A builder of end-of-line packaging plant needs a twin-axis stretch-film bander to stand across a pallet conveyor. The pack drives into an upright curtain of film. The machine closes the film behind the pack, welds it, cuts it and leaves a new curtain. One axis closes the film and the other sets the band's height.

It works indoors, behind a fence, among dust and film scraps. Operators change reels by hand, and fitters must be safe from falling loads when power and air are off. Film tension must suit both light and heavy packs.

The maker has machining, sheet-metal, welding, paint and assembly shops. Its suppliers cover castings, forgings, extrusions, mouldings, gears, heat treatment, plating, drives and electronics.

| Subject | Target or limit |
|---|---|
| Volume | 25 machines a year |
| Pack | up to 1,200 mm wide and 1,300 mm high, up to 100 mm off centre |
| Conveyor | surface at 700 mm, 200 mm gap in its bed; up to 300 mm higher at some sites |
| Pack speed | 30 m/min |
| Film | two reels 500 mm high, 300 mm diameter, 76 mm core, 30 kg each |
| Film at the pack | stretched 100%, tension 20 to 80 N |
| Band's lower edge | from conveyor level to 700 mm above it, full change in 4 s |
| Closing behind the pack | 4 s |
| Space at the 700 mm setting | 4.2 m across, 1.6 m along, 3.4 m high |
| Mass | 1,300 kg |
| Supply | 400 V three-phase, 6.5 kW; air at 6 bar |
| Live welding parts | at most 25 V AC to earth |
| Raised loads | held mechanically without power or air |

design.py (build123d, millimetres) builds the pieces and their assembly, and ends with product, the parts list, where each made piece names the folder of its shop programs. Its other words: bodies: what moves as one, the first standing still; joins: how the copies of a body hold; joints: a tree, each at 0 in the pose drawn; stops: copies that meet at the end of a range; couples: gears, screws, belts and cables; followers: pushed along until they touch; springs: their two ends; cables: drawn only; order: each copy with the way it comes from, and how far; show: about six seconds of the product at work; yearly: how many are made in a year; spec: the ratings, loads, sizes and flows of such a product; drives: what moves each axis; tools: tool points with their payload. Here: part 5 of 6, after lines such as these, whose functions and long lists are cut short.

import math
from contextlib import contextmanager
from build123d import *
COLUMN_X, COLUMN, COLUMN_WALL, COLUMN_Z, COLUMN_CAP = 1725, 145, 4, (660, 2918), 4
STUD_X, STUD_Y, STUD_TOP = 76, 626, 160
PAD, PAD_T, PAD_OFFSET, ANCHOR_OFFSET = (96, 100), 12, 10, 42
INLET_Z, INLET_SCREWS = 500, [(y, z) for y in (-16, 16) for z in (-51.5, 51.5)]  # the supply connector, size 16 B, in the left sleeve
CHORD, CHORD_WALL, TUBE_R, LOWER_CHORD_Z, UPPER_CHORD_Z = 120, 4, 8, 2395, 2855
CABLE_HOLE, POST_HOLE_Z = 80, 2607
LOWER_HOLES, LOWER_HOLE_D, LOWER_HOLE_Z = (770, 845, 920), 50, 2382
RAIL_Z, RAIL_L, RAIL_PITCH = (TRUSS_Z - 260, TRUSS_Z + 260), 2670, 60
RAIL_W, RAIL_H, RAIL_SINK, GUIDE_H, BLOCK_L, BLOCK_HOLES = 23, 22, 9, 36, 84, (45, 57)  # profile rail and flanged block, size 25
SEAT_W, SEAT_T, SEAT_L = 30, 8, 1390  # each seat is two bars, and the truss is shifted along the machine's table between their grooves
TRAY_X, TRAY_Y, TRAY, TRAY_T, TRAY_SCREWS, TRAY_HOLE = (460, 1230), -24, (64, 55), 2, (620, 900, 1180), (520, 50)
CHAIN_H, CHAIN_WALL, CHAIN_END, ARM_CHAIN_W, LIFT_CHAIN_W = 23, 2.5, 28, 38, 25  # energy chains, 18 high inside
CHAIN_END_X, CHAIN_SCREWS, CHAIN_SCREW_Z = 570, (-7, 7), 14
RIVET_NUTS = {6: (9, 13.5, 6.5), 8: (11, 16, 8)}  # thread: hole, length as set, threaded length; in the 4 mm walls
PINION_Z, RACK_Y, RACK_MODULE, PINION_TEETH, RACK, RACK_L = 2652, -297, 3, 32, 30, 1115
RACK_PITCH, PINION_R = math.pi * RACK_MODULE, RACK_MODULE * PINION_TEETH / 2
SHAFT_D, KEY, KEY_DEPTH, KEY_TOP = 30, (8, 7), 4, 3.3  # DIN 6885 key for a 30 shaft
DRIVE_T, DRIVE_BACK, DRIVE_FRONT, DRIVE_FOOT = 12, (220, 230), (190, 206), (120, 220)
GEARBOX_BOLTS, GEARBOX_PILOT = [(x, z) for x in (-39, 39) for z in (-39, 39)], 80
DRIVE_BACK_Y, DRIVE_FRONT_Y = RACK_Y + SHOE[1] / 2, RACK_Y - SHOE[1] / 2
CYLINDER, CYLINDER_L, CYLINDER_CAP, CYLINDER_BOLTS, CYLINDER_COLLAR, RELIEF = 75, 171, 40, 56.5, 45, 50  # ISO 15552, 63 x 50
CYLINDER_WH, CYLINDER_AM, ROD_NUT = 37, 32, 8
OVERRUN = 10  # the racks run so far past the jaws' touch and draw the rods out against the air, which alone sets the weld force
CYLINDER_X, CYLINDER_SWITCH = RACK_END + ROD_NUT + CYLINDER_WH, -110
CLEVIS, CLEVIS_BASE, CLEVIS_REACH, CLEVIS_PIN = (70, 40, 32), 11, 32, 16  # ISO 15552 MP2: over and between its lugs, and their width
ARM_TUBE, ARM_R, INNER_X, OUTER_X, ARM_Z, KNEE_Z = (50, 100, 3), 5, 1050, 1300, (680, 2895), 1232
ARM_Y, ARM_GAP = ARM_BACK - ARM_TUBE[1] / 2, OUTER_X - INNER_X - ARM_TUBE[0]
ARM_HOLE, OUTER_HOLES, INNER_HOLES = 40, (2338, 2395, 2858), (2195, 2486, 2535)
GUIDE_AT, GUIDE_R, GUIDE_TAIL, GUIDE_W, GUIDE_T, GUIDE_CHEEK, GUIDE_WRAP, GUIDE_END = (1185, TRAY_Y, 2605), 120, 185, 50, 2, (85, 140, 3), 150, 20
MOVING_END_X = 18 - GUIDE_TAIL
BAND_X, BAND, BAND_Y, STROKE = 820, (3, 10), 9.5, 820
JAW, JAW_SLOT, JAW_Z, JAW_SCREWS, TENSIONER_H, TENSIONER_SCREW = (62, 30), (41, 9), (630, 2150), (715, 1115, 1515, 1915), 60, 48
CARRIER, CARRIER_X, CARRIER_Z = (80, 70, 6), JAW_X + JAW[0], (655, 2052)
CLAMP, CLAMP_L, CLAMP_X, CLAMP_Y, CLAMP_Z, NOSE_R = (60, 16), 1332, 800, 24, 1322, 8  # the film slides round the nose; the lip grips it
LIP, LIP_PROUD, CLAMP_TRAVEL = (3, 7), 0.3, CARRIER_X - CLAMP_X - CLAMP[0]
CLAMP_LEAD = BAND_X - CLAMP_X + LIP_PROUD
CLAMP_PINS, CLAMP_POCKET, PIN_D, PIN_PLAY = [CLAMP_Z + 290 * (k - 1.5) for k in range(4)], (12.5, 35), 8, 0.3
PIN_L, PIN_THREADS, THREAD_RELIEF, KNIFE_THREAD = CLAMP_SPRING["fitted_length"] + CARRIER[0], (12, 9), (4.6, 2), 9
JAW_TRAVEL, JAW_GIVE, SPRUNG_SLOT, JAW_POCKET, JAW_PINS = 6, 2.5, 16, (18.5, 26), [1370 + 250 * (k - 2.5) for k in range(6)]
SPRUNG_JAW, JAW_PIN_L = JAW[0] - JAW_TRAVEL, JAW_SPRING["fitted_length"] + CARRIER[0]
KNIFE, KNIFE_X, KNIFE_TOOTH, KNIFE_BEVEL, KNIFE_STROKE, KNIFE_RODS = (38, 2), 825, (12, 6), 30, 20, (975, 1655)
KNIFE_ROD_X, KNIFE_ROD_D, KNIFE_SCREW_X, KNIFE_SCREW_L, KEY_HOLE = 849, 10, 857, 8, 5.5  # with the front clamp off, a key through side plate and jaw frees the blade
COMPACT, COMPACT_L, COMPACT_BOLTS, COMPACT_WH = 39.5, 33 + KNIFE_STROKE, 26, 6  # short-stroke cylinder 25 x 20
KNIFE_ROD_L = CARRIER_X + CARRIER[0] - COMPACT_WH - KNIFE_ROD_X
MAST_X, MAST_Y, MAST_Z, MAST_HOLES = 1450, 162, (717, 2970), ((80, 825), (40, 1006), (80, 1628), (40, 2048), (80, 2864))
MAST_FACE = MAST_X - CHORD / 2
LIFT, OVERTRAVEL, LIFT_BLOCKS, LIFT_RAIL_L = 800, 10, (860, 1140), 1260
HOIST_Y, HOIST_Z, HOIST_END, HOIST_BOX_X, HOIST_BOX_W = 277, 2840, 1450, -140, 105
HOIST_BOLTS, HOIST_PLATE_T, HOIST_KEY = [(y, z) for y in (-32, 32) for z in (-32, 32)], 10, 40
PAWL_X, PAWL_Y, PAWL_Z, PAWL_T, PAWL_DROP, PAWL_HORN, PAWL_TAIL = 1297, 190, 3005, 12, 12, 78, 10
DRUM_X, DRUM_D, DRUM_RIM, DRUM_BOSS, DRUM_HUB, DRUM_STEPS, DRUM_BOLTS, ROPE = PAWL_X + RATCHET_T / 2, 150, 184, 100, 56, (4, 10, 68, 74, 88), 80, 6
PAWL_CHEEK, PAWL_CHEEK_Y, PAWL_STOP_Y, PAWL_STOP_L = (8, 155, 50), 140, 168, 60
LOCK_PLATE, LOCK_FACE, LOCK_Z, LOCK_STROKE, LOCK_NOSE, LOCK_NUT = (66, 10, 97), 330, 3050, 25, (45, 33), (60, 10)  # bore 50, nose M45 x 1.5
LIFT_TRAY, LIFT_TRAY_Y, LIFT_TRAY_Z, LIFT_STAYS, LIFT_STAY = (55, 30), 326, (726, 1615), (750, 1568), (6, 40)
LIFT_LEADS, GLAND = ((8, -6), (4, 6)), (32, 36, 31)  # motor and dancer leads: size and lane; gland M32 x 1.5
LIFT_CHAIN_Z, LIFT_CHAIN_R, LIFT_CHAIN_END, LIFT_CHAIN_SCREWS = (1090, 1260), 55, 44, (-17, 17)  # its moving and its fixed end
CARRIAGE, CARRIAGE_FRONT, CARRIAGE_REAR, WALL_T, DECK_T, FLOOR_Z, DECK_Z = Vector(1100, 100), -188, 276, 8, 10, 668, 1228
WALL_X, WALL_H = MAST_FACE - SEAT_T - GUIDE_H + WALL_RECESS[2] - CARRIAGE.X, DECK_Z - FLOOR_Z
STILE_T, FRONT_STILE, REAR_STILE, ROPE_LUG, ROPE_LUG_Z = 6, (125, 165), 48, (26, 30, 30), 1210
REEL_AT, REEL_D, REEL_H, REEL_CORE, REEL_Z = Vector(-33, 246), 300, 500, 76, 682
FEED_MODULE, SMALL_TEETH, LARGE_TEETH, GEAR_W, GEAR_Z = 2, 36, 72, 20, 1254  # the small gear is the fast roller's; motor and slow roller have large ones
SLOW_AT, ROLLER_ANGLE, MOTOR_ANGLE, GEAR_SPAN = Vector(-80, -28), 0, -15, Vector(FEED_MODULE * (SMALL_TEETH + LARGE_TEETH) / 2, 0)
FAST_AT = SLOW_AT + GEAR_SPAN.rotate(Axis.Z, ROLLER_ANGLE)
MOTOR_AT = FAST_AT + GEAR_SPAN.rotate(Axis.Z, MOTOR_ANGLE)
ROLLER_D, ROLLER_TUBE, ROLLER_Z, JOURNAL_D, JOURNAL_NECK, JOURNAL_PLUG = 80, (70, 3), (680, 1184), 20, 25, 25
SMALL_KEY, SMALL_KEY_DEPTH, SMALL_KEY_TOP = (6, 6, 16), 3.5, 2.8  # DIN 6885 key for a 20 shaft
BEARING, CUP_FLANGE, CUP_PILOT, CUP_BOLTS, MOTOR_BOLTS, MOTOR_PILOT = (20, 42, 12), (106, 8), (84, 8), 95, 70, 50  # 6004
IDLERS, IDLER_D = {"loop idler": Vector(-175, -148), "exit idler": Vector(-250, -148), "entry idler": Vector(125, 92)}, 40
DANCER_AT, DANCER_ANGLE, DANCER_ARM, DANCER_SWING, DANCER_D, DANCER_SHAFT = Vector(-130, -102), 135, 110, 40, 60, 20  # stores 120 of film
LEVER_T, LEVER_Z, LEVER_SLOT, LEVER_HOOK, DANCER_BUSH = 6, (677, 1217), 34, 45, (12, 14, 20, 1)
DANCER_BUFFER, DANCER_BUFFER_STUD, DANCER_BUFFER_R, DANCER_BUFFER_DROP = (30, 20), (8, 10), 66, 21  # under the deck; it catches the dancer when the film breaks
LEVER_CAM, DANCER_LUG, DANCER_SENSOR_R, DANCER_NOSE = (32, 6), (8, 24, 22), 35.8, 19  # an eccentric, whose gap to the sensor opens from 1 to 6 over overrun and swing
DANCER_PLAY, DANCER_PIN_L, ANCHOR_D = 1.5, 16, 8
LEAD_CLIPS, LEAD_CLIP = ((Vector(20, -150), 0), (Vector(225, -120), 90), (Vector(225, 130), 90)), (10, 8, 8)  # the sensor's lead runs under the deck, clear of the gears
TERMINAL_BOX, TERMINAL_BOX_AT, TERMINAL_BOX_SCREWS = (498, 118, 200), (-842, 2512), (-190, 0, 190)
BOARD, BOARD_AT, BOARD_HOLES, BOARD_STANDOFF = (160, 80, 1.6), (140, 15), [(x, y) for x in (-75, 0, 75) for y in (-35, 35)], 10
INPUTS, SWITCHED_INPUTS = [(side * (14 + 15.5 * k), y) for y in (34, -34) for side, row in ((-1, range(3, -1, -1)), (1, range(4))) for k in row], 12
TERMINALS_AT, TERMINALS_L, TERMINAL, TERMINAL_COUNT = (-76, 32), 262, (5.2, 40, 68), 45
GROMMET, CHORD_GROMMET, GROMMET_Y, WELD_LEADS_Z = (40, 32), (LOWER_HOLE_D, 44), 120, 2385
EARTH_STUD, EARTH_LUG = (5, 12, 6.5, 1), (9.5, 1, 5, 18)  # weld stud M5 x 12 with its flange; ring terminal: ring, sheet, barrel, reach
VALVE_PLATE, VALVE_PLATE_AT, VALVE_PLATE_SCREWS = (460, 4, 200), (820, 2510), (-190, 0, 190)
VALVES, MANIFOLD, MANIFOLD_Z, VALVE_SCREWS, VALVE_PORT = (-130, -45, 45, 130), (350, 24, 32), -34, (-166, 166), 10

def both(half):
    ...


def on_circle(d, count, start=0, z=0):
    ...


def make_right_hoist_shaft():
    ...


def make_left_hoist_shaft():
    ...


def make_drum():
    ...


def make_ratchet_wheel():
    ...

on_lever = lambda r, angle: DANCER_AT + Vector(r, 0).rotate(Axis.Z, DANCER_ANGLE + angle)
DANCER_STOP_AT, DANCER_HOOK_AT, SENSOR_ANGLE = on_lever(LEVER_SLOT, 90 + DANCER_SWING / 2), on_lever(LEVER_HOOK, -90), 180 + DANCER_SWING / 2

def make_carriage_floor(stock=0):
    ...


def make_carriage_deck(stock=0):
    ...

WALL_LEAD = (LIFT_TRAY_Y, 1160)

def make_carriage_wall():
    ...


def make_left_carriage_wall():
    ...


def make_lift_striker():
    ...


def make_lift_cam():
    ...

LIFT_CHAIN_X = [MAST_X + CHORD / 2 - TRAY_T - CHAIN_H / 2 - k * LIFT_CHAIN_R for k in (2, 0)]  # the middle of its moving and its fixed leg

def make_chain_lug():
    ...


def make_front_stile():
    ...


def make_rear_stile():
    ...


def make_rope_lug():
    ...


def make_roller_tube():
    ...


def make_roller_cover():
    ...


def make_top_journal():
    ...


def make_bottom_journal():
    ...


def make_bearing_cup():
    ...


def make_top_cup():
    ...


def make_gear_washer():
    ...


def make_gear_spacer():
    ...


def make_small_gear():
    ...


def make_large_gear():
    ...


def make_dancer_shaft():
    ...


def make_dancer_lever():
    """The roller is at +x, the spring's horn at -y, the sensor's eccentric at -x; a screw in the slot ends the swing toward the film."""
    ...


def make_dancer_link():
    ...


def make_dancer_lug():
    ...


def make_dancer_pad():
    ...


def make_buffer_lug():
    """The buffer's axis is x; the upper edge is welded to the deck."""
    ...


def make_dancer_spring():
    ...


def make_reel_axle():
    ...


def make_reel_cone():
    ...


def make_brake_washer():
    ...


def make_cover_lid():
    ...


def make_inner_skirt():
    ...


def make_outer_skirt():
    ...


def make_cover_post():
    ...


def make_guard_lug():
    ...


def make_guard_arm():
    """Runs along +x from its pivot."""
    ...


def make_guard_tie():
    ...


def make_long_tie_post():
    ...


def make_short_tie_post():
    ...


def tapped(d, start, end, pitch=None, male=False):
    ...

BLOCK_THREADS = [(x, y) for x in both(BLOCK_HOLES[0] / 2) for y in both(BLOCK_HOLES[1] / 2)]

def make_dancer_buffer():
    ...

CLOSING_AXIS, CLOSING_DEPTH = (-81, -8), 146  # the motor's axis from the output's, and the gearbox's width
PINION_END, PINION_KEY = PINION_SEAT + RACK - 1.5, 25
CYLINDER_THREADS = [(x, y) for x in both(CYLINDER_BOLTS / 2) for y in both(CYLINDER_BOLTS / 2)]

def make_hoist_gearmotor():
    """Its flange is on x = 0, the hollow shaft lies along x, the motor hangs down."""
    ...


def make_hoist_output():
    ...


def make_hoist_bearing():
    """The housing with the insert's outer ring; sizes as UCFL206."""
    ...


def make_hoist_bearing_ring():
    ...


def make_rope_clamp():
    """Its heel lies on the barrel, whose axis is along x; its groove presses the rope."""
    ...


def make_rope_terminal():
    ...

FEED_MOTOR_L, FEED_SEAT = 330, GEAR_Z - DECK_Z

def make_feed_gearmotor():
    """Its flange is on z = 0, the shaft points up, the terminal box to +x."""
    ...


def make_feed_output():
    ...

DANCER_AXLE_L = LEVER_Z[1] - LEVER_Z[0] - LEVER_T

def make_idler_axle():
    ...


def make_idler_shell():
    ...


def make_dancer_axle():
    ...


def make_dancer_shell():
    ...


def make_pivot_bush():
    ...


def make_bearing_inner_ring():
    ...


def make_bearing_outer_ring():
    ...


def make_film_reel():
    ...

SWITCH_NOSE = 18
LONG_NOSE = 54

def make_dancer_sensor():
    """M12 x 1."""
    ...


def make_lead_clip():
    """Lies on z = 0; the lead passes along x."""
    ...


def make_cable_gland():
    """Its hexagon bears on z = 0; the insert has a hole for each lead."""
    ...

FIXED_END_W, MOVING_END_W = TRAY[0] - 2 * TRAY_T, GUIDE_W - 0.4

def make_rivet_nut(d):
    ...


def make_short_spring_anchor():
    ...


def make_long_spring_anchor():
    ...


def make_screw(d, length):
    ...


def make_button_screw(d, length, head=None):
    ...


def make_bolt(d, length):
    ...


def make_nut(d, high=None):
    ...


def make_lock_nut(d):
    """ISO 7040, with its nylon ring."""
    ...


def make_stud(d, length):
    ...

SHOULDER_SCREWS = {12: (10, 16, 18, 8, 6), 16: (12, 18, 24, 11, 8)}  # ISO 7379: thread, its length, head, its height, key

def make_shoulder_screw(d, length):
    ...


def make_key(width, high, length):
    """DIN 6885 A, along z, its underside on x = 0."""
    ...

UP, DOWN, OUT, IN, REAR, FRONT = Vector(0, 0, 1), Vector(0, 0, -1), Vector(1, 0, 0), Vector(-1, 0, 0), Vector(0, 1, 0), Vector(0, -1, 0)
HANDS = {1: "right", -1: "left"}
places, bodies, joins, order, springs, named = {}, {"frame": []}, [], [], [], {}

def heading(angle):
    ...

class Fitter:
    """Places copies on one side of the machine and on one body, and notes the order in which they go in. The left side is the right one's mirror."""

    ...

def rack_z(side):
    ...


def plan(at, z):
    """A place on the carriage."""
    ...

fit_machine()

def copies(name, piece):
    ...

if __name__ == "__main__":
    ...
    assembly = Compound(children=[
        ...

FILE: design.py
        *copies("Hoist gearmotor", make_hoist_gearmotor()),  # Hoist gearmotor
        *copies("Hoist output", make_hoist_output()),  # Hoist output
        *copies("Right hoist shaft", make_right_hoist_shaft()),  # Right hoist shaft
        *copies("Ratchet wheel", make_ratchet_wheel()),  # Ratchet wheel
        *copies("Key 8x7x40", make_key(*KEY, HOIST_KEY)),  # Key 8x7x40
        *copies("Drum", make_drum()),  # Drum
        *copies("Rope clamp", make_rope_clamp()),  # Rope clamp
        *copies("Set screw", make_stud(6, 12)),  # Set screw
        *copies("Left hoist shaft", make_left_hoist_shaft()),  # Left hoist shaft
        *copies("Hoist bearing ring", make_hoist_bearing_ring()),  # Hoist bearing ring
        *copies("Hoist bearing", make_hoist_bearing()),  # Hoist bearing
        *copies("Grub screw", make_stud(6, 6)),  # Grub screw
        *copies("Carriage floor", make_carriage_floor()),  # Carriage floor
        *copies("Carriage wall", make_carriage_wall()),  # Carriage wall
        *copies("Left carriage wall", make_left_carriage_wall()),  # Left carriage wall
        *copies("Lift striker", make_lift_striker()),  # Lift striker
        *copies("Lift cam", make_lift_cam()),  # Lift cam
        *copies("Chain lug", make_chain_lug()),  # Chain lug
        *copies("Dancer lug", make_dancer_lug()),  # Dancer lug
        *copies("Buffer lug", make_buffer_lug()),  # Buffer lug
        *copies("Dancer buffer", make_dancer_buffer()),  # Dancer buffer
        *copies("Front stile", make_front_stile()),  # Front stile
        *copies("Rear stile", make_rear_stile()),  # Rear stile
        *copies("Carriage deck", make_carriage_deck()),  # Carriage deck
        *copies("Rope lug", make_rope_lug()),  # Rope lug
        *copies("Guard lug", make_guard_lug()),  # Guard lug
        *copies("Rope terminal", make_rope_terminal()),  # Rope terminal
        *copies("Pivot bush", make_pivot_bush()),  # Pivot bush
        *copies("Cable gland", make_cable_gland()),  # Cable gland
        *copies("Feed gearmotor", make_feed_gearmotor()),  # Feed gearmotor
        *copies("Feed output", make_feed_output()),  # Feed output
        *copies("Roller tube", make_roller_tube()),  # Roller tube
        *copies("Bottom journal", make_bottom_journal()),  # Bottom journal
        *copies("Top journal", make_top_journal()),  # Top journal
        *copies("Roller cover", make_roller_cover()),  # Roller cover
        *copies("Bearing inner ring", make_bearing_inner_ring()),  # Bearing inner ring
        *copies("Bearing outer ring", make_bearing_outer_ring()),  # Bearing outer ring
        *copies("Bearing cup", make_bearing_cup()),  # Bearing cup
        *copies("Top cup", make_top_cup()),  # Top cup
        *copies("Gear spacer", make_gear_spacer()),  # Gear spacer
        *copies("Key 6x6x16", make_key(*SMALL_KEY)),  # Key 6x6x16
        *copies("Large gear", make_large_gear()),  # Large gear
        *copies("Gear washer", make_gear_washer()),  # Gear washer
        *copies("Small gear", make_small_gear()),  # Small gear
        *copies("Dancer shaft", make_dancer_shaft()),  # Dancer shaft
        *copies("Dancer lever", make_dancer_lever()),  # Dancer lever
        *copies("Dancer link", make_dancer_link()),  # Dancer link
        *copies("Dancer pad", make_dancer_pad()),  # Dancer pad
        *copies("Dancer axle", make_dancer_axle()),  # Dancer axle
        *copies("Dancer shell", make_dancer_shell()),  # Dancer shell
        *copies("Short spring anchor", make_short_spring_anchor()),  # Short spring anchor
        *copies("Dancer pin", make_shoulder_screw(12, DANCER_PIN_L)),  # Dancer pin
        *copies("Long spring anchor", make_long_spring_anchor()),  # Long spring anchor
        *copies("Dancer spring", make_dancer_spring()),  # Dancer spring
        *copies("Dancer sensor", make_dancer_sensor()),  # Dancer sensor
        *copies("Lead clip", make_lead_clip()),  # Lead clip
        *copies("Idler axle", make_idler_axle()),  # Idler axle
        *copies("Idler shell", make_idler_shell()),  # Idler shell
        *copies("Cover post", make_cover_post()),  # Cover post
        *copies("Cover lid", make_cover_lid()),  # Cover lid
        *copies("Outer skirt", make_outer_skirt()),  # Outer skirt
        *copies("Inner skirt", make_inner_skirt()),  # Inner skirt
        *copies("Guard arm", make_guard_arm()),  # Guard arm
        *copies("Long tie post", make_long_tie_post()),  # Long tie post
        *copies("Short tie post", make_short_tie_post()),  # Short tie post
        *copies("Guard tie", make_guard_tie()),  # Guard tie
        *copies("Reel axle", make_reel_axle()),  # Reel axle
        *copies("Reel cone", make_reel_cone()),  # Reel cone
        *copies("Film reel", make_film_reel()),  # Film reel
        *copies("Brake washer", make_brake_washer()),  # Brake washer
        *copies("Bolt M10x16", make_bolt(10, 16)),  # Bolt M10x16
        *copies("Bolt M12x25", make_bolt(12, 25)),  # Bolt M12x25
        *copies("Bolt M12x35", make_bolt(12, 35)),  # Bolt M12x35
        *copies("Bolt M14x30", make_bolt(14, 30)),  # Bolt M14x30
        *copies("Bolt M16x45", make_bolt(16, 45)),  # Bolt M16x45
        *copies("Button screw M4x8", make_button_screw(4, 8)),  # Button screw M4x8
        *copies("Button screw M4x12", make_button_screw(4, 12)),  # Button screw M4x12
        *copies("Button screw M5x8", make_button_screw(5, 8)),  # Button screw M5x8
        *copies("Button screw M5x10", make_button_screw(5, 10)),  # Button screw M5x10
        *copies("Button screw M5x16", make_button_screw(5, 16)),  # Button screw M5x16
        *copies("Button screw M6x8", make_button_screw(6, 8)),  # Button screw M6x8
        *copies("Button screw M6x10", make_button_screw(6, 10)),  # Button screw M6x10
        *copies("Button screw M6x16", make_button_screw(6, 16)),  # Button screw M6x16
        *copies("Button screw M6x20", make_button_screw(6, 20)),  # Button screw M6x20
        *copies("Button screw M6x55", make_button_screw(6, 55)),  # Button screw M6x55
        *copies("Button screw M6x70", make_button_screw(6, 70)),  # Button screw M6x70
        *copies("Button screw M8x16", make_button_screw(8, 16)),  # Button screw M8x16
        *copies("Button screw M8x25", make_button_screw(8, 25)),  # Button screw M8x25
        *copies("Lock nut M8", make_lock_nut(8)),  # Lock nut M8
        *copies("Lock nut M10", make_lock_nut(10)),  # Lock nut M10
        *copies("Lock nut M12", make_lock_nut(12)),  # Lock nut M12
        *copies("Nut M4", make_nut(4)),  # Nut M4
        *copies("Nut M5", make_nut(5)),  # Nut M5
        *copies("Nut M6", make_nut(6)),  # Nut M6
        *copies("Nut M8", make_nut(8)),  # Nut M8
        *copies("Nut M12", make_nut(12)),  # Nut M12
        *copies("Nut M16", make_nut(16)),  # Nut M16
        *copies("Nut M20", make_nut(20)),  # Nut M20
        *copies("Rivet nut M6", make_rivet_nut(6)),  # Rivet nut M6
        *copies("Rivet nut M8", make_rivet_nut(8)),  # Rivet nut M8
        *copies("Screw M3x6", make_screw(3, 6)),  # Screw M3x6
        *copies("Screw M4x8", make_screw(4, 8)),  # Screw M4x8
        *copies("Screw M4x10", make_screw(4, 10)),  # Screw M4x10
        *copies("Screw M4x25", make_screw(4, 25)),  # Screw M4x25
        *copies("Screw M4x30", make_screw(4, 30)),  # Screw M4x30
        *copies("Screw M4x60", make_screw(4, 60)),  # Screw M4x60
        *copies("Screw M5x16", make_screw(5, 16)),  # Screw M5x16
        *copies("Screw M5x20", make_screw(5, 20)),  # Screw M5x20
        *copies("Screw M5x80", make_screw(5, 80)),  # Screw M5x80
        *copies("Screw M6x12", make_screw(6, 12)),  # Screw M6x12
        *copies("Screw M6x16", make_screw(6, 16)),  # Screw M6x16
        *copies("Screw M6x20", make_screw(6, 20)),  # Screw M6x20
        *copies("Screw M6x25", make_screw(6, 25)),  # Screw M6x25
        *copies("Screw M8x20", make_screw(8, 20)),  # Screw M8x20
        *copies("Screw M8x25", make_screw(8, 25)),  # Screw M8x25
        *copies("Screw M8x30", make_screw(8, 30)),  # Screw M8x30
        *copies("Screw M8x35", make_screw(8, 35)),  # Screw M8x35
        *copies("Screw M8x45", make_screw(8, 45)),  # Screw M8x45
        *copies("Screw M8x60", make_screw(8, 60)),  # Screw M8x60
        *copies("Screw M8x120", make_screw(8, 120)),  # Screw M8x120
        *copies("Screw M10x20", make_screw(10, 20)),  # Screw M10x20
        *copies("Screw M10x22", make_screw(10, 22)),  # Screw M10x22
        *copies("Screw M10x75", make_screw(10, 75)),  # Screw M10x75
    ])


# ---- The product

STEEL, SHEET, GEAR_STEEL, ALUMINIUM, PROFILE_ALLOY = "mild steel S235", "steel DC01", "alloy steel 42CrMo4", "aluminium 6061-T6", "aluminium 6063-T6"
BLUE, GREY, ZINC, ANODISED = "#45439a paint", "#b9bbbc paint", "zinc steel", "anodised aluminium"
MADE = {
    (STEEL, BLUE): ["Foot tube", "Foot plate", "Gusset", "Sleeve", "Sleeve lip", "Column", "Column cap", "Lower beam", "Air plate", "End flange", "Upper chord", "Lower chord", "Post", "Diagonal",
                    "Rail seat", "Rail stop", "Chord bracket", "Mast pad", "Drive pad", "Hoist plate", "Valve plate", "Drive front plate"],
    (SHEET, BLUE): ["Column shim"],
    (STEEL, GREY): ["Drive foot", "Drive strut", "Drive back plate", "Inner upright", "Outer upright", "Knee", "Brace", "Arm tie", "Arm plate", "Arm pad", "Bar lug", "Guide band", "Guide cheek",
                    "Guide post", "Mast", "Mast flange", "Mast spacer", "Mast head", "Sign plate", "Lift seat", "Bearing plate", "Pawl cheek", "Pawl bridge", "Lock plate", "Switch lug", "Carriage floor",
                    "Carriage deck", "Carriage wall", "Front stile", "Rear stile", "Rope lug", "Guard lug", "Dancer shaft", "Dancer lever", "Guard arm", "Box hanger", "Lid post",
                    "Switch flag", "Flag vane", "Flag rib", "Cylinder bracket", "Left carriage wall", "Lift striker", "Lift cam", "Chain lug", "Dancer link", "Dancer lug",
                    "Dancer pad", "Buffer lug"],
    (STEEL, ZINC): ["Floor pad", "Pinion washer", "Lift stop", "Tray stay", "Roller tube", "Top journal", "Bottom journal",
                    "Gear spacer", "Gear washer", "Cover post", "Guard tie", "Long tie post", "Short tie post", "Switch plate", "Eye plate"],
    (SHEET, GREY): ["Cable tray", "Lift tray", "Cover lid", "Inner skirt", "Outer skirt", "Weld box", "Weld box hood", "Hood end", "Terminal box", "Terminal lid"],
    ("structural steel S355", ZINC): ["Ratchet wheel", "Pawl"],
    ("steel C45", "bright steel"): ["Rack", "Right hoist shaft", "Left hoist shaft", "Reel axle"],
    (GEAR_STEEL, "bright steel"): ["Pinion", "Small gear", "Large gear", "Centring pin"],
    ("stainless steel 303", "stainless steel"): ["Clamp pin", "Jaw pin", "Knife rod"],
    ("stainless steel 420", "stainless steel"): ["Knife"],
    ("stainless steel 304", "stainless steel"): ["Clamp spring"],
    ("spring steel", "blackened steel"): ["Jaw spring"],
    ("spring steel", "bright steel"): ["Dancer spring"],
    ("cast iron", "bright steel"): ["Rack shoe"],
    (ALUMINIUM, ANODISED): ["Film clamp", "Film deflector", "Drum", "Bearing cup", "Top cup"],
    (PROFILE_ALLOY, ANODISED): ["Bar carrier", "Jaw", "Sprung jaw", "Sensor bar", "Switch strip"],
    ("aluminium 5052-H32", ANODISED): ["Right side plate", "Left side plate"],
    ("silicone", "dark grey rubber"): ["Clamp lip"],
    ("foam", "dark grey rubber"): ["Hood gasket", "Lid gasket"],
    ("rubber NBR", "#6db4f0 rubber"): ["Roller cover"],
    ("acetal (POM)", "light grey plastic"): ["Reel cone"],
    ("phenolic laminate", "brown plastic"): ["Brake washer"],
    ("FR4", "green"): ["Sensor board"],
}
THREADS = {  # of made pieces that screw together, and those that a lock nut holds
    **{name: [tapped(6, (0, 0, -THREAD_RELIEF[1]), (0, 0, -PIN_THREADS[0]), male=True), tapped(6, (0, 0, length + THREAD_RELIEF[1]), (0, 0, length + PIN_THREADS[1]), male=True)]
       for name, length in (("Clamp pin", PIN_L), ("Jaw pin", JAW_PIN_L))},
    "Sprung jaw": [tapped(6, (SPRUNG_JAW - JAW_POCKET[1], 0, z - JAW_Z[0]), (SPRUNG_SLOT, 0, z - JAW_Z[0])) for z in JAW_PINS],
    "Film clamp": [tapped(6, (CLAMP[0] - CLAMP_POCKET[1], 0, z - CLAMP_Z), (CLAMP[0] - CLAMP_POCKET[1] - 16, 0, z - CLAMP_Z)) for z in CLAMP_PINS],
    "Knife rod": [tapped(6, (0, 0, KNIFE_ROD_L + THREAD_RELIEF[1]), (0, 0, KNIFE_ROD_L + KNIFE_THREAD), male=True)],
    "Floor pad": [tapped(20, (0, 0, PAD_T), (0, 0, 0))],
    "Rack": [tapped(16, (0, 0, 0), (CYLINDER_AM - 3, 0, 0), 1.5)],
    "Pawl bridge": [tapped(8, (0, 0, PAWL_CHEEK[0]), (0, 0, 0))],
}
pieces = {name: {"folder": name.lower().replace(" ", "_"), "material": material, "finish": finish, **({"threads": THREADS[name]} if name in THREADS else {})}
          for (material, finish), names in MADE.items() for name in names}


def bought(name, sold_as, material, finish, grams, threads=(), **more):
    pieces[name] = {"bought": sold_as, "material": material, "finish": finish, "grams": grams, **({"threads": list(threads)} if threads else {}), **more}


for rail, slider, length in (("Arm rail", "Arm block", RAIL_L), ("Lift rail", "Lift block", LIFT_RAIL_L)):
    sold_as = f"profile rail and carriages 25, flanged, {length:.0f} long, 26.5 kN"
    bought(rail, sold_as, "bearing steel", "ground steel", round(3.21 * length))
    bought(slider, sold_as, "bearing steel", "ground steel", 590, [tapped(8, (x, y, GUIDE_H), (x, y, GUIDE_H - 14)) for x, y in BLOCK_THREADS])
sold_as = "helical-bevel gear motor 400 V 1.1 kW 2.6 A, 28:1, 50 rpm, 200 N m, with encoder and 14 N m brake, which holds 390 N m"
bought("Closing gearmotor", sold_as, "aluminium", GREY, 29000, [tapped(8, (x, 0, z), (x, -20, z)) for x, z in GEARBOX_BOLTS])
bought("Closing output", sold_as, "steel", "bright steel", 1600, [tapped(10, (0, 0, PINION_END), (0, 0, PINION_END - 25))])
sold_as = "helical-bevel gear motor 400 V 1.1 kW 2.6 A, 50:1, 28 rpm, 260 N m, hollow shaft 30, with encoder and 10 N m brake"
bought("Hoist gearmotor", sold_as, "aluminium", GREY, 21000, [tapped(8, (0, y, z), (20, y, z)) for y, z in HOIST_BOLTS])
bought("Hoist output", sold_as, "steel", "bright steel", 1000)
sold_as = "planetary gear motor 400 V 0.37 kW 1.1 A, 40:1, 72 rpm, 44 N m"
bought("Feed gearmotor", sold_as, "aluminium", GREY, 7500, [tapped(6, p, p + DOWN * 15) for p in on_circle(MOTOR_BOLTS, 4, 45)])
bought("Feed output", sold_as, "steel", "bright steel", 450, [tapped(6, (0, 0, FEED_SEAT + GEAR_W - 0.5), (0, 0, FEED_SEAT))])
sold_as = "air cylinder to ISO 15552, bore 63, stroke 50, with push-in fitting, silencer and magnetic switch 24 V, pulls 1680 N at 6 bar"
bought("Rack cylinder", sold_as, "aluminium", ANODISED, 1455, [tapped(8, (x, y, z), (x, y, z + deep)) for x, y in CYLINDER_THREADS for z, deep in ((0, -16), (-CYLINDER_L, 16))])
bought("Rack piston", sold_as, "steel", "chrome", 545, [tapped(16, (0, 0, CYLINDER_WH), (0, 0, CYLINDER_WH + CYLINDER_AM), 1.5, True)])
bought("Cylinder clevis", "rear clevis MP2 for a 63 cylinder to ISO 15552", "aluminium", ANODISED, 280)
bought("Ball joint", "spherical plain bearing 16 x 30 x 14, maintenance-free, with two spacers", "bearing steel", "bright steel", 80)
sold_as = "short-stroke air cylinder, bore 25, stroke 20, with push-in fittings and magnetic switch 24 V, 295 N at 6 bar"
bought("Knife cylinder", sold_as, "aluminium", ANODISED, 160)
bought("Knife piston", sold_as, "steel", "chrome", 40, [tapped(6, (0, 0, COMPACT_WH), (0, 0, COMPACT_WH - 12))])
sold_as = "round air cylinder 50 x 25, single-acting, spring return, with exhaust throttle and magnetic switch 24 V, 1070 N at 6 bar"
bought("Lock cylinder", sold_as, "aluminium", ANODISED, 820, [tapped(LOCK_NOSE[0], (0, 0, 0), (0, 0, LOCK_NOSE[1]), 1.5, True)])
bought("Lock piston", sold_as, "steel", "chrome", 330)
bought("Nose nut", "cylinder mounting nut M45 x 1.5", "steel", ZINC, 120, [tapped(LOCK_NOSE[0], (0, 0, 0), (0, 0, LOCK_NUT[1]), 1.5)])
sold_as = "two-bolt flanged ball bearing unit, shaft 30, 19.5 kN"
bought("Hoist bearing", sold_as, "cast iron", GREY, 790)
bought("Hoist bearing ring", sold_as, "bearing steel", "bright steel", 140, [tapped(6, (SHAFT_D / 2, 0, 35.5), (19.85, 0, 35.5))])
for axle, shell, d, length in (("Idler axle", "Idler shell", IDLER_D, WALL_H), ("Dancer axle", "Dancer shell", DANCER_D, DANCER_AXLE_L)):
    sold_as = f"aluminium idler roller {d} x {length}, on ball bearings, axle tapped M8"
    bought(axle, sold_as, "steel", ZINC, 680, [tapped(8, (0, 0, 0), (0, 0, 18)), tapped(8, (0, 0, length), (0, 0, length - 18))])
    bought(shell, sold_as, "aluminium", "#9bdcfb paint", 10 * d)
bought("Film reel", "stretch film reel 500 x 300, core 76", "LDPE", "#86d2fa plastic", 30000)
bought("Rubber buffer", "rubber buffer 20 x 20 with stud M6", "rubber", "light grey rubber", 12, [tapped(6, (0, 0, 0), (0, 0, -8), male=True)])
bought("Dancer buffer", "rubber buffer 30 x 20 with stud M8", "rubber", "light grey rubber", 28, [tapped(DANCER_BUFFER_STUD[0], (0, 0, 0), (0, 0, -DANCER_BUFFER_STUD[1]), male=True)])
bought("Sealing band", "impulse sealing band 4 x 0.25, resistance-sensing alloy, 21 V 337 W, on self-adhesive silicone, under PTFE cloth", "silicone", "dark grey rubber", 70)
bought("Band tensioner", "sprung end block for two sealing bands, with finger-proof terminals", "PPS-GF40", "light grey plastic", 220)
bought("Rope terminal", "swaged stud terminal M10 for 6 mm wire rope", "stainless steel", "stainless steel", 90, [tapped(10, (0, 0, -ROPE_LUG[2] + 5), (0, 0, -ROPE_LUG[2] - 22), male=True)])
bought("Rope clamp", "drum clamp for 6 mm wire rope", "steel", ZINC, 25)
bought("Pivot bush", "flanged plain bush 12 x 14 x 10", "bronze", "bronze", 4)
bought("Inductive switch", "inductive switch M18, 24 V PNP, 8 mm, with M12 plug", "brass", "chrome", 50, [tapped(18, (0, 0, 0), (0, 0, SWITCH_NOSE), 1, True)])
bought("Long switch", "inductive switch M18 long, 24 V PNP, 8 mm, with M12 plug", "brass", "chrome", 80, [tapped(18, (0, 0, 0), (0, 0, LONG_NOSE), 1, True)])
bought("Dancer sensor", "analogue inductive sensor M12, 24 V, 0.5 to 6 mm, 0 to 10 V out", "brass", "chrome", 30, [tapped(12, (0, 0, 0), (0, 0, DANCER_NOSE), 1, True)])
bought("Lead clip", "cable clip for a 4 mm lead", "PA6", "grey plastic", 1)
bought("Photo eye", "diffuse photoelectric sensor 50 x 50, 24 V PNP", "ABS", "light grey plastic", 50)
bought("Laser ranger", "laser distance sensor 24 V, 4 m", "aluminium", GREY, 300)
bought("Air set", "air preparation set G1/2, 10 bar: shut-off valve, filter-regulator, gauge, 24 V dump valve, pressure switch", "aluminium", GREY, 2400)
bought("Valve island", "valve island, two 3/2 with pressure regulator, one 5/2 and one 2 x 3/2 solenoid valves 24 V 3 W, with push-in fittings (twin on one valve) and multi-pin plug", "aluminium", BLUE, 1500)
bought("Weld transformer", "impulse welding transformer 400 V to 2 x 42 V with centre taps, 2 kVA, with fuses, thermal switch and a current transformer on each winding", "steel", "dark grey paint", 17000)
bought("Solid state relay", "solid state relay 280 V 50 A, 24 V input", "PBT-GF30", "black plastic", 90)
bought("Weld contactor", "contactor 400 V 12 A, 24 V coil, with mirror contact", "PA6-GF30 V0", "grey plastic", 220)
bought("Weld controller", "two-channel impulse sealing controller 24 V, holds the bands' temperature by their resistance, with overheat cut-out", "PC V0", "grey plastic", 600)
bought("Terminal row", f"{TERMINAL_COUNT} double-level spring terminals 2.5 mm2 with earth terminals, on top-hat rail", "PA6", "grey plastic", 580, [tapped(4, (x, 0, 0), (x, 7.5, 0)) for x in both(TERMINALS_L / 2 - 8)])
bought("Supply connector", "heavy-duty connector 16 B, modular, 500 V 16 A, keyed", "aluminium", GREY, 380)
bought("Grommet", "membrane cable entry for a 40 hole, IP65, with strain relief for up to 19 leads", "rubber", "light grey rubber", 12)
bought("Lead grommet", "rubber grommet 11 for a 16 hole", "rubber", "light grey rubber", 1)
bought("Chord grommet", "rubber grommet 44 for a 50 hole, wall 4", "rubber", "dark grey rubber", 7)
bought("Tray grommet", "rubber grommet 44 for a 50 hole, wall 6", "rubber", "dark grey rubber", 8)
bought("Column grommet", "rubber grommet 64 for a 70 hole, wall 4", "rubber", "dark grey rubber", 10)
bought("Cable gland", "cable gland M32 x 1.5 with two-hole insert", "PA6", "grey plastic", 30, [tapped(GLAND[0], (0, 0, 0), (0, 0, -WALL_T), 1.5, True)])
bought("Lift chain fixed end", f"fixed end bracket with strain relief for energy chain 18 x {LIFT_CHAIN_W}, R55, 900 long", "PA6", "grey plastic", 20,
       [tapped(4, (0, y, 0), (0, y, 12)) for y in LIFT_CHAIN_SCREWS])
bought("Lift chain moving end", f"end bracket with strain relief for energy chain 18 x {LIFT_CHAIN_W}", "PA6", "grey plastic", 20)
for name, sold_as, w, grams in (("Arm chain fixed end", f"fixed end bracket with strain relief for energy chain 18 x {ARM_CHAIN_W}, R125, 1200 long", FIXED_END_W, 30),
                                ("Arm chain moving end", f"end bracket with strain relief for energy chain 18 x {ARM_CHAIN_W}", MOVING_END_W, 25)):
    bought(name, sold_as, "PA6", "grey plastic", grams, [tapped(4, (x, -w / 2, CHAIN_SCREW_Z), (x, -ARM_CHAIN_W / 2, CHAIN_SCREW_Z)) for x in CHAIN_SCREWS])
bought("Earth stud", "weld stud M5 x 12, ISO 13918 PT, steel 4.8, copper plated", STEEL, "copper plated steel", 2, [tapped(5, (0, 0, 2), (0, 0, EARTH_STUD[1]), male=True)])
bought("Earth lug", "crimp ring terminal M5, 4 to 6 mm2", "copper", "tin", 2)
for d, (hole, length, threaded) in RIVET_NUTS.items():
    bought(f"Rivet nut M{d}", f"blind rivet nut M{d}, small countersunk head, sheet 3-5.5, steel", "steel", ZINC, 0.6 * d, [tapped(d, (0, 0, threaded - length), (0, 0, -length))])
for name, d in (("Short spring anchor", 8), ("Long spring anchor", 8)):
    bought(name, f"{name.lower()} M{d}, grooved, with head", "steel", ZINC, 4 * d - 14, [tapped(d, (0, 0, 0), (0, 0, -d), male=True)])
bought("Slot nut", "slot nut 8, M6", "steel", ZINC, 10, [tapped(6, (-2, 0, 0), (4, 0, 0))])
bought("Flange nut", "flange lock nut DIN6926 M6", "steel", ZINC, 3, [tapped(6, (0, 0, 0), (0, 0, 6))])
for name, d, length, grams in (("Pawl pin", 12, 30, 55), ("Dancer pin", 12, DANCER_PIN_L, 41), ("Clevis pin", CLEVIS_PIN, CLEVIS[0], 160)):
    thread, tail = SHOULDER_SCREWS[d][:2]
    bought(name, f"shoulder screw ISO7379 {d} x {length} M{thread}", "steel", "blackened steel", grams, [tapped(thread, (0, 0, -length), (0, 0, -length - tail), male=True)])
for name, grams in (("Key 8x7x25", 10), ("Key 8x7x40", 17), ("Key 6x6x16", 4)):
    bought(name, f"parallel key DIN6885 A {name[4:]}", "steel C45", "bright steel", grams)
STANDARD = {"Levelling stud": f"ROD M20x{STUD_TOP}", "Pawl stop": f"ROD M8x{PAWL_STOP_L}", "Rod nut": "ISO4035 M16x1.5", "Set screw": "ISO4026 M6x12", "Grub screw": "ISO4026 M6x6", "Knife screw": f"ISO4026 M4x{KNIFE_SCREW_L}",
            "Standoff": f"STANDOFF M3x{BOARD_STANDOFF}", "Bearing inner ring": "BEARING 6004", "Bearing outer ring": "BEARING 6004"}
FASTENERS = {"Screw": "ISO4762", "Button screw": "ISO7380", "Bolt": "ISO4017", "Nut": "ISO4032", "Lock nut": "ISO7040", "Tapping screw": "TAPPING"}
for name in places:
    kind, _, size = name.rpartition(" ")
    if name in STANDARD or kind in FASTENERS:
        pieces[name] = {"bought": STANDARD.get(name) or f"{FASTENERS[kind]} {size}", "finish": BLUE if name in ("Bolt M16x45", "Nut M16") else ZINC}  # the portal's bolts are painted over

RACK_RATIO, HOIST_RATIO = math.radians(PINION_R), math.radians((DRUM_D + ROPE) / 2)  # mm a degree
CLOSED, RAISED, LIFT_RANGE = (STROKE + OVERRUN) / RACK_RATIO, LIFT / HOIST_RATIO, (-OVERTRAVEL, LIFT + OVERTRAVEL)
CLAMPS = [f"{hand} {which} clamp" for hand in HANDS.values() for which in ("front", "rear")]
joints, stops, couples, followers, drives, tools, cables = [], [], [], [], [], [], []


def joint(f, name, kind, on, at, axis, span=None, moves=None, **more):
    """A joint of one side."""
    axis = Vector(f.vector(axis)) * (f.side if kind == "hinge" else 1)
    joints.append({"name": name, "type": kind, "on": on, "moves": moves or name, "at": f.vector(at), "axis": list(axis), **({"range": list(span)} if span else {}), **more})


def stop(name, at, first, second):
    stops.append({"joint": name, "at": at, "between": [first, second]})


machine = Fitter(1)
joint(machine, "closing", "hinge", "frame", (0, RACK_Y, PINION_Z), FRONT, (0, CLOSED), "pinion")
joint(machine, "hoist", "hinge", "frame", (0, HOIST_Y, HOIST_Z), IN, [z / HOIST_RATIO for z in LIFT_RANGE])
drives.append({"joint": "closing", "by": named["closing motor"], "rated": 200, "peak": 320, "speed": 300, "brake": True})
drives.append({"joint": "hoist", "by": named["hoist motor"], "rated": 260, "peak": 400, "speed": 168, "brake": True})
for f in (Fitter(1), Fitter(-1)):
    hand, other, s = f.hand, HANDS[-f.side], f.side
    rack, arm, carriage, lift = (f"{hand} {word}" for word in ("rack", "arm", "carriage", "lift"))
    joint(f, arm, "slide", "frame", (0, RACK_Y, rack_z(s)), IN, (0, STROKE + OVERRUN), rack)
    couples.append({"follows": arm, "drive": "closing", "ratio": RACK_RATIO, "between": [named[hand, "rack"], named["pinion"]]})
    stop(arm, STROKE, named[hand, "bands"][0], named[other, "bands"][0])
    stop(arm, 0, named[hand, "arm plate", RAIL_Z[0]], named[hand, "buffer", RAIL_Z[0]])
    # The air holds the rod drawn in, at home and under way; it only gives when the jaws have met, or if the arm meets a pack
    joint(f, f"{hand} relief", "slide", rack, (CYLINDER_X, RACK_Y, rack_z(s)), OUT, (0, RELIEF), arm, after={"closing": CLOSED / 2})
    drives.append({"joint": f"{hand} relief", "by": named[hand, "cylinder"], "rated": 1680, "peak": 1680, "speed": 100})
    for which, y in zip(("front clamp", "rear clamp"), both(CLAMP_Y)):
        joint(f, f"{hand} {which}", "slide", arm, (CARRIER_X, ARM_Y + y, CLAMP_Z), OUT, (0, CLAMP_TRAVEL))
        stop(f"{hand} {which}", 0, named[hand, which, "nuts"][0], named[hand, "carrier"])
        stop(f"{hand} {which}", CLAMP_TRAVEL, named[hand, which][0], named[hand, "carrier"])
    joint(f, lift, "slide", "frame", (MAST_FACE - SEAT_T - RAIL_H / 2, MAST_Y, sum(LIFT_BLOCKS) / 2), UP, LIFT_RANGE, carriage)
    couples.append({"follows": lift, "drive": "hoist", "ratio": HOIST_RATIO, "cable": True, "drum": named[hand, "drum"]})  # the rope winds on the drum and runs in no sheath
    for at, striker, buffer in zip(LIFT_RANGE, named[hand, "strikers"], named[hand, "lift buffers"]):
        stop(lift, at, striker, buffer)
    joint(f, f"{hand} lock", "slide", "frame", (PAWL_X, LOCK_FACE, LOCK_Z), REAR, (0, LOCK_STROKE), f"{hand} lock piston")
    drives.append({"joint": f"{hand} lock", "by": named[hand, "lock"], "rated": 1070, "peak": 1070, "speed": 100})
    joint(f, f"{hand} pawl", "hinge", "frame", (PAWL_X, PAWL_Y, PAWL_Z), IN, (0, PAWL_DROP))
    followers.append({"joint": f"{hand} pawl", "between": [named[hand, "pawl"], named[hand, "lock"][1]], "toward": 1})
    stop(f"{hand} pawl", PAWL_DROP, named[hand, "pawl"], named[hand, "pawl stop"])
    for which, at in (("feed", MOTOR_AT), ("slow roller", SLOW_AT), ("fast roller", FAST_AT), *IDLERS.items()):
        joint(f, f"{hand} {which}", "hinge", carriage, plan(at, REEL_Z + REEL_H / 2), UP)
    joint(f, f"{hand} reel", "hinge", carriage, plan(REEL_AT, REEL_Z + REEL_H / 2), UP, lifts_off=True)
    drives.append({"joint": f"{hand} feed", "by": named[hand, "feed motor"], "rated": 44, "peak": 50, "speed": 432})  # the inverter's limit spares the slow roller's key seat
    for follows, drive, ratio in ((f"{hand} fast roller", f"{hand} feed", -LARGE_TEETH / SMALL_TEETH), (f"{hand} slow roller", f"{hand} fast roller", -SMALL_TEETH / LARGE_TEETH)):
        couples.append({"follows": follows, "drive": drive, "ratio": ratio, "between": [named[follows, "gear"], named[drive, "gear"]]})
    joint(f, f"{hand} dancer", "hinge", carriage, plan(DANCER_AT, REEL_Z + REEL_H / 2), UP, (0, DANCER_SWING))
    joint(f, f"{hand} dancer roller", "hinge", f"{hand} dancer", plan(on_lever(DANCER_ARM, 0), REEL_Z + REEL_H / 2), UP)
    stop(f"{hand} dancer", 0, named[hand, "dancer pad"], named[hand, "dancer buffer"])
    stop(f"{hand} dancer", DANCER_SWING, named[hand, "levers"][1], named[hand, "dancer stop"])
    tools.append({"on": named[hand, "floor"], "at": f.vector(plan(REEL_AT, REEL_Z)), "payload_kg": 30})
joint(Fitter(-1), "left jaw", "slide", "left arm", (CARRIER_X, ARM_Y, sum(JAW_Z) / 2), OUT, (0, JAW_TRAVEL))
stop("left jaw", 0, named["jaw nuts"][0], named["left", "carrier"])
stop("left jaw", JAW_TRAVEL, named["left", "jaw"], named["left", "carrier"])
joint(machine, "knife", "slide", "right arm", (CARRIER_X, ARM_Y, CLAMP_Z), IN, (0, KNIFE_STROKE))
drives.append({"joint": "knife", "by": named["knife motor"], "rated": 590, "peak": 590, "speed": 100})


def on_both(values):
    return {f"{hand} {name}": value for name, value in values.items() for hand in HANDS.values()}


def closed_by(travel):
    """The racks have run so far: first the film clamps meet, then the jaws, and then the sprung jaw gives and the rods are drawn out."""
    give = min(max(travel - STROKE, 0), JAW_GIVE / 2)
    arm = min(travel, STROKE) + give
    return {"closing": travel / RACK_RATIO, "left jaw": 2 * give, **on_both({"relief": travel - arm}), **dict.fromkeys(CLAMPS, max(arm - STROKE + CLAMP_LEAD, 0))}

def paid_out(length):
    """The angles of rollers and reel once so much stretched film has left each carriage."""
    turn = lambda d, share=1: math.degrees(2 * length * share / d)
    unstretched = SMALL_TEETH / LARGE_TEETH
    return on_both({"feed": turn(ROLLER_D, unstretched), "reel": -turn(REEL_D, unstretched), "entry idler": -turn(IDLER_D, unstretched),
                    "loop idler": -turn(IDLER_D), "dancer roller": turn(DANCER_D), "exit idler": -turn(IDLER_D)})


#   400 V 3~ from the cabinet's inverters, behind its safety contactors, which the stop buttons and light curtains open:
#     closing motor 2.6 A (5 A peak) and hoist motor 2.6 A (5 A peak), each with its 24 V brake 1 A: trunk 1 (12 x 1.5), terminal row, 7 x 1.5 to each motor
#     two feed motors 1.1 A, which their inverters limit to 50 N m: trunk 2 (12 x 1.5), terminal row, 4 x 1 through mast and lift tray to each carriage
#   400 V 1~ 5 A, behind the same contactors: trunk 2, terminal row, 3 x 1.5 to the weld contactor and the transformer in the weld box;
#     each of its two 42 V 16 A windings feeds the two bands of one bar in series, through a solid state relay (single cores 4); the centre taps are earthed, so under load no part is over 23.1 V to earth with mains 10% high
#     the weld controller reads each pair of bands' current and voltage (2 x 0.5 from the bar), holds their temperature, and drops the weld contactor on overheating,
#     a broken band, an earth fault or a relay that doesn't open
#   Earth: a core in each trunk and motor lead; a bare welded stud in each sleeve, column, mast and box, on the truss and on each lid; a screw on a bare spot of each bar carrier and jaw
#   24 V 4 A from the cabinet's power supply: trunk 3 (50 x 0.25)
#     two encoders 0.1 A: terminal row, 8 x 0.25 to each motor, read by the inverters; they give the positions
#     five valve coils and the dump valve 0.13 A, the weld controller 0.3 A with its relays and contactor: terminal row, controller outputs; a stop vents the air, and the pawls drop
#     sensor board, fused 1.5 A: four arm switches (reference and slow-down marks), four lift limit switches, the pressure switch; two dancer sensors and the ranger (0 to 10 V)
#     six cylinder switches 0.01 A: terminal row. Heat and knife wait for a rack rod drawn out at the end of the closing (jaws shut under full force; earlier, it means a jam),
#     the arms for both knife rods back, and the hoist for both pawls lifted
#   Air 6 bar: air set, right column, valve island; a 3/2 valve with regulator for the rod side of each rack cylinder, a 5/2 for both knife cylinders, a 3/2 for each pawl lock
LEAD, EARTH, HOSE = "grey rubber", "#9fb832 plastic", "light grey plastic"
CHAIN, LAYER = "grey plastic", 4.5
IN_CHORD, BOX_FLOOR, DROP_X = LOWER_HOLE_Z - 4, TERMINAL_BOX_AT[1] - TERMINAL_BOX[2] / 2, GUIDE_AT[0] - GUIDE_TAIL - 32


def cable(d, finish, *legs, radius=None):
    """Each leg is a body and corners on it; the corners are rounded."""
    points = [(body, Vector(p)) for body, corners in legs for p in corners]
    runs = [b - a for (_, a), (_, b) in zip(points, points[1:])]
    through = [(*points[0], runs[0])]
    for k, ((body, p), into, out) in enumerate(zip(points[1:], runs, runs[1:])):
        room = min(into.length * (0.9 if k == 0 else 0.49), out.length * (0.9 if k == len(runs) - 2 else 0.49))
        reach = min((radius or 4 * d) * math.tan(math.radians(into.get_angle(out)) / 2), room)
        through += [(body, p - into.normalized() * reach, into), (body, p + out.normalized() * reach, out)][:2 if reach > 0.5 else 1]
    through.append((*points[-1], runs[-1]))
    cables.append({"d": d, "finish": finish, "through": [[body, machine.vector(p), machine.vector(way.normalized())] for body, p, way in through]})


def lane(k, spread=10):
    """The place of the k-th lead in a bundle."""
    turn, r = math.radians(137.5 * k), spread * math.sqrt((k % 12 + 0.5) / 12)
    return Vector(r * math.cos(turn), r * math.sin(turn), r * math.cos(turn + 2.1))


def moved(points, by):
    return [Vector(p) + by for p in points]


def sided(side, *points):
    return [Fitter(side).vector(p) for p in points]


def through_hole(x, y):
    """From behind the lower chord, through one of its rear holes."""
    return [(x, y, IN_CHORD), (x, 0, IN_CHORD)]


def at_terminal(x, edge=-1):
    """On the row's lower or upper edge, so far from its middle."""
    return Vector(TERMINAL_BOX_AT[0] + TERMINALS_AT[0] + x, CHORD / 2 + 38, TERMINAL_BOX_AT[1] + TERMINALS_AT[1] + edge * TERMINAL[2] / 2)


def from_terminals(k, hole, by):
    """The three trunks, then the other leads."""
    end = at_terminal(14 * k - 22 if k < 3 else 6.5 * k if k < 15 else 46 - TERMINAL[0] * k)
    return [end, end + DOWN * 18, *moved([(-hole, GROMMET_Y, BOX_FLOOR + 45), *through_hole(-hole, GROMMET_Y)], by)]


def on_board(u, v, high):
    return Vector(TERMINAL_BOX_AT[0] + BOARD_AT[0] + u, CHORD / 2 + BOARD_STANDOFF + BOARD[2] + high, TERMINAL_BOX_AT[1] + BOARD_AT[1] - v)


def from_board(k):
    out = DOWN * math.copysign(1, INPUTS[k][1])
    end = on_board(*INPUTS[k], 3) + out * 3.5
    return [end, end + out * 20, end + out * 20 + REAR * 42, *moved([(-LOWER_HOLES[0], GROMMET_Y, BOX_FLOOR + 28), *through_hole(-LOWER_HOLES[0], GROMMET_Y)], lane(k))]


def from_valve(x, by):
    port = Vector(VALVE_PLATE_AT[0] + x, CHORD / 2 + VALVE_PLATE[1] + MANIFOLD[1] + 14, VALVE_PLATE_AT[1] + MANIFOLD_Z)
    return [port, port + REAR * 45, *moved(through_hole(min(LOWER_HOLES, key=lambda hole: abs(hole - port.X)), port.Y + 45), by)]


def up_the_column(side):
    return sided(side, (COLUMN_X, 0, IN_CHORD + 10), (COLUMN_X, 0, UPPER_CHORD_Z), (COLUMN_X, MAST_Y, UPPER_CHORD_Z))


def down_the_mast(side, z, by):
    """From the lower chord to the hole at z in the mast's outer face."""
    return moved(up_the_column(side) + sided(side, (MAST_X, MAST_Y, UPPER_CHORD_Z), (MAST_X, MAST_Y, z), (MAST_X + 100, MAST_Y, z)), by)


def along_the_chain(side, y, layer):
    """From the fixed end along the tray, and back over the guide band to the moving end; y: the lane, layer: how far outside the chain's middle. Gives the points on the frame and on the arm."""
    low, high = LOWER_CHORD_Z + CHORD / 2 + TRAY_T + CHAIN_H / 2 - layer, GUIDE_AT[2] + GUIDE_R + CHAIN_H / 2 + layer
    x, y, z, r = GUIDE_AT[0], TRAY_Y + y, (low + high) / 2, (high - low) / 2
    corner = r / math.cos(math.pi / 16)
    bend = [(x + corner * math.sin(a), y, z - corner * math.cos(a)) for a in (math.pi / 16 * k for k in range(1, 16, 2))]
    return sided(side, (CHAIN_END_X + CHAIN_END / 2, y, low), (x - STROKE / 2, y, low)), sided(side, (x - 10, y, low), *bend, (x + MOVING_END_X + CHAIN_END / 2, y, high))


def to_the_arm(side, start, y, layer=LAYER):
    """Out of the chord, through the energy chain, and down behind the guide band's tail."""
    (first, fixed), (*moving, last) = along_the_chain(side, y, layer)
    return ("frame", [*start, *sided(side, (TRAY_HOLE[0], first[1], IN_CHORD), (TRAY_HOLE[0], *first[1:])), fixed]), moving + sided(side, (DROP_X, *last[1:]))


def down_the_lift_chain(side, y):
    """From the fixed end down the tray, round the loop and up to the moving end. Gives the points on the frame and on the carriage."""
    (moving_x, fixed_x), y, low = LIFT_CHAIN_X, LIFT_TRAY_Y + y, LIFT_TRAY_Z[0] + 20
    return (sided(side, (fixed_x, y, LIFT_CHAIN_Z[1] - CHAIN_END / 2), (fixed_x, y, low + LIFT / 2)),
            sided(side, (fixed_x, y, low), (moving_x, y, low), (moving_x, y, LIFT_CHAIN_Z[0] - CHAIN_END / 2)))


def lay_chains():
    for side, hand in HANDS.items():
        for body, (fixed, moving) in ((f"{hand} arm", along_the_chain(side, 0, 0)), (f"{hand} carriage", down_the_lift_chain(side, 0))):
            cable(CHAIN_H, CHAIN, ("frame", fixed), (body, moving))


def into_the_upright(side, y, z):
    """From behind the guide band's tail into the inner upright, and down it to z."""
    x, hole = DROP_X, INNER_HOLES[-1] + y / 2
    return sided(side, (x, TRAY_Y + y, hole), (INNER_X + y / 3, TRAY_Y + y, hole), (INNER_X + y / 3, ARM_Y + y, hole), (INNER_X + y / 3, ARM_Y + y, z))


def wire_trunk():
    x = 25 - COLUMN_X - COLUMN / 2
    for k, y in enumerate((-13, 0, 13)):
        by = Vector(7, 0).rotate(Axis.Z, 120 * k) + UP * (y / 2)
        cable(12, LEAD, ("frame", [*from_terminals(k, LOWER_HOLES[2], by), (x, y, IN_CHORD + 10 + y), (x, y, INLET_Z + 47)]))
    lug = named["left sleeve", "earth"]
    cable(4, EARTH, ("frame", [*lug, (x + 16, 0, lug[1].Z - 12), (x + 16, 0, INLET_Z + 47)]))
    lug = named["truss", "earth"]
    out_of_post = moved([(0, 0, IN_CHORD), (0, 0, POST_HOLE_Z), (-85, 0, POST_HOLE_Z), (-85, lug[1].Y + 16, POST_HOLE_Z)], lane(15))
    cable(4, EARTH, ("frame", [*from_terminals(15, LOWER_HOLES[0], lane(15)), *out_of_post, lug[1] + UP * 30, lug[0]]))
    for k, (side, hand) in enumerate(HANDS.items()):
        column, sleeve, mast = (named[f"{hand} {name}", "earth"] for name in ("column", "sleeve", "mast"))
        inward, by = IN * side * 24, lane(16 + k)
        between_trunks = [Vector(13.5, 0).rotate(Axis.Z, 60 + 120 * k + turn) for turn in both(10)]
        cable(4, EARTH, ("frame", [*from_terminals(16 + k, LOWER_HOLES[2], between_trunks[0]), *moved(sided(side, (COLUMN_X, 0, IN_CHORD + 10), (COLUMN_X, 0, column[1].Z - 20)), by), column[1] + DOWN * 20, column[0]]))
        cable(4, EARTH, ("frame", [*column, column[1] + inward + DOWN * 30, sleeve[1] + inward + DOWN * 12, sleeve[1] + DOWN * 12, sleeve[0]]))
        cable(4, EARTH, ("frame", [*from_terminals(18 + k, LOWER_HOLES[2], between_trunks[1]), *down_the_mast(side, mast[1].Z - 20, by)[:-1], mast[1] + DOWN * 20, mast[0]]))
    for k, name in enumerate(("terminal box", "lid")):
        lug, end = named[name, "earth"], at_terminal(8 * k - 112)
        cable(4, EARTH, ("frame", [lug[0], lug[1] + OUT * 6, (lug[1].X + 6, end.Y, lug[1].Z), (end.X, end.Y, end.Z - 18), end]))


def wire_motors():
    up_the_post = [(0, 0, IN_CHORD), (0, 0, POST_HOLE_Z), (105, 0, POST_HOLE_Z)]
    y, z = DRIVE_FRONT_Y - DRIVE_T + CLOSING_AXIS[0], PINION_Z + CLOSING_AXIS[1] + 108
    to_closing, to_hoist = [(105, -130, POST_HOLE_Z), (128, -200, z), (128, y, z)], [(105, 130, POST_HOLE_Z), (128, HOIST_Y, POST_HOLE_Z)]
    for k, (d, way, end) in enumerate(((9, to_closing, 292), (5, to_closing, 292), (9, to_hoist, HOIST_BOX_X + HOIST_BOX_W / 2 + 155), (5, to_hoist, HOIST_BOX_X + HOIST_BOX_W / 2 + 155)), 3):
        way = moved(up_the_post + way, lane(k))
        cable(d, LEAD, ("frame", [*from_terminals(k, LOWER_HOLES[1], lane(k)), *way, (end, way[-1].Y, way[-1].Z)]))
    for k, (side, hand) in enumerate(HANDS.items()):
        box, under = plan(MOTOR_AT + heading(MOTOR_ANGLE) * 66, DECK_Z - 130), DECK_Z - LEAD_CLIP[2] / 2
        (near, _), (corner, _), _ = LEAD_CLIPS
        sensor = [plan(on_lever(DANCER_SENSOR_R + DANCER_NOSE + r, SENSOR_ANGLE), LEVER_Z[1]) for r in (50, 30)]
        clipped = [plan((corner.X - 40, 190), WALL_LEAD[1]), plan((corner.X, 160), under), plan((corner.X, near.Y), under), plan(near + IN * 20, under), *sensor]
        ways = ((from_terminals(7 + k, LOWER_HOLES[1], lane(7 + k)), lane(7 + k), [(box.X, box.Y, WALL_LEAD[1]), box]), (from_board(12 + k), lane(12 + k), clipped))
        for (d, y), (start, by, end) in zip(LIFT_LEADS, ways):
            (_, fixed), (*loop, _) = down_the_lift_chain(side, y)
            top, y = LIFT_TRAY_Z[1] + 30, LIFT_TRAY_Y + y
            cable(d, LEAD, ("frame", [*start, *down_the_mast(side, top, by), *sided(side, (MAST_X + 100, y - 70, top), (LIFT_CHAIN_X[1], y, top)), fixed]),
                  (f"{hand} carriage", loop + sided(side, (LIFT_CHAIN_X[0], y, WALL_LEAD[1]), (MAST_FACE - 115, y, WALL_LEAD[1]), *end)), radius=LIFT_CHAIN_R)
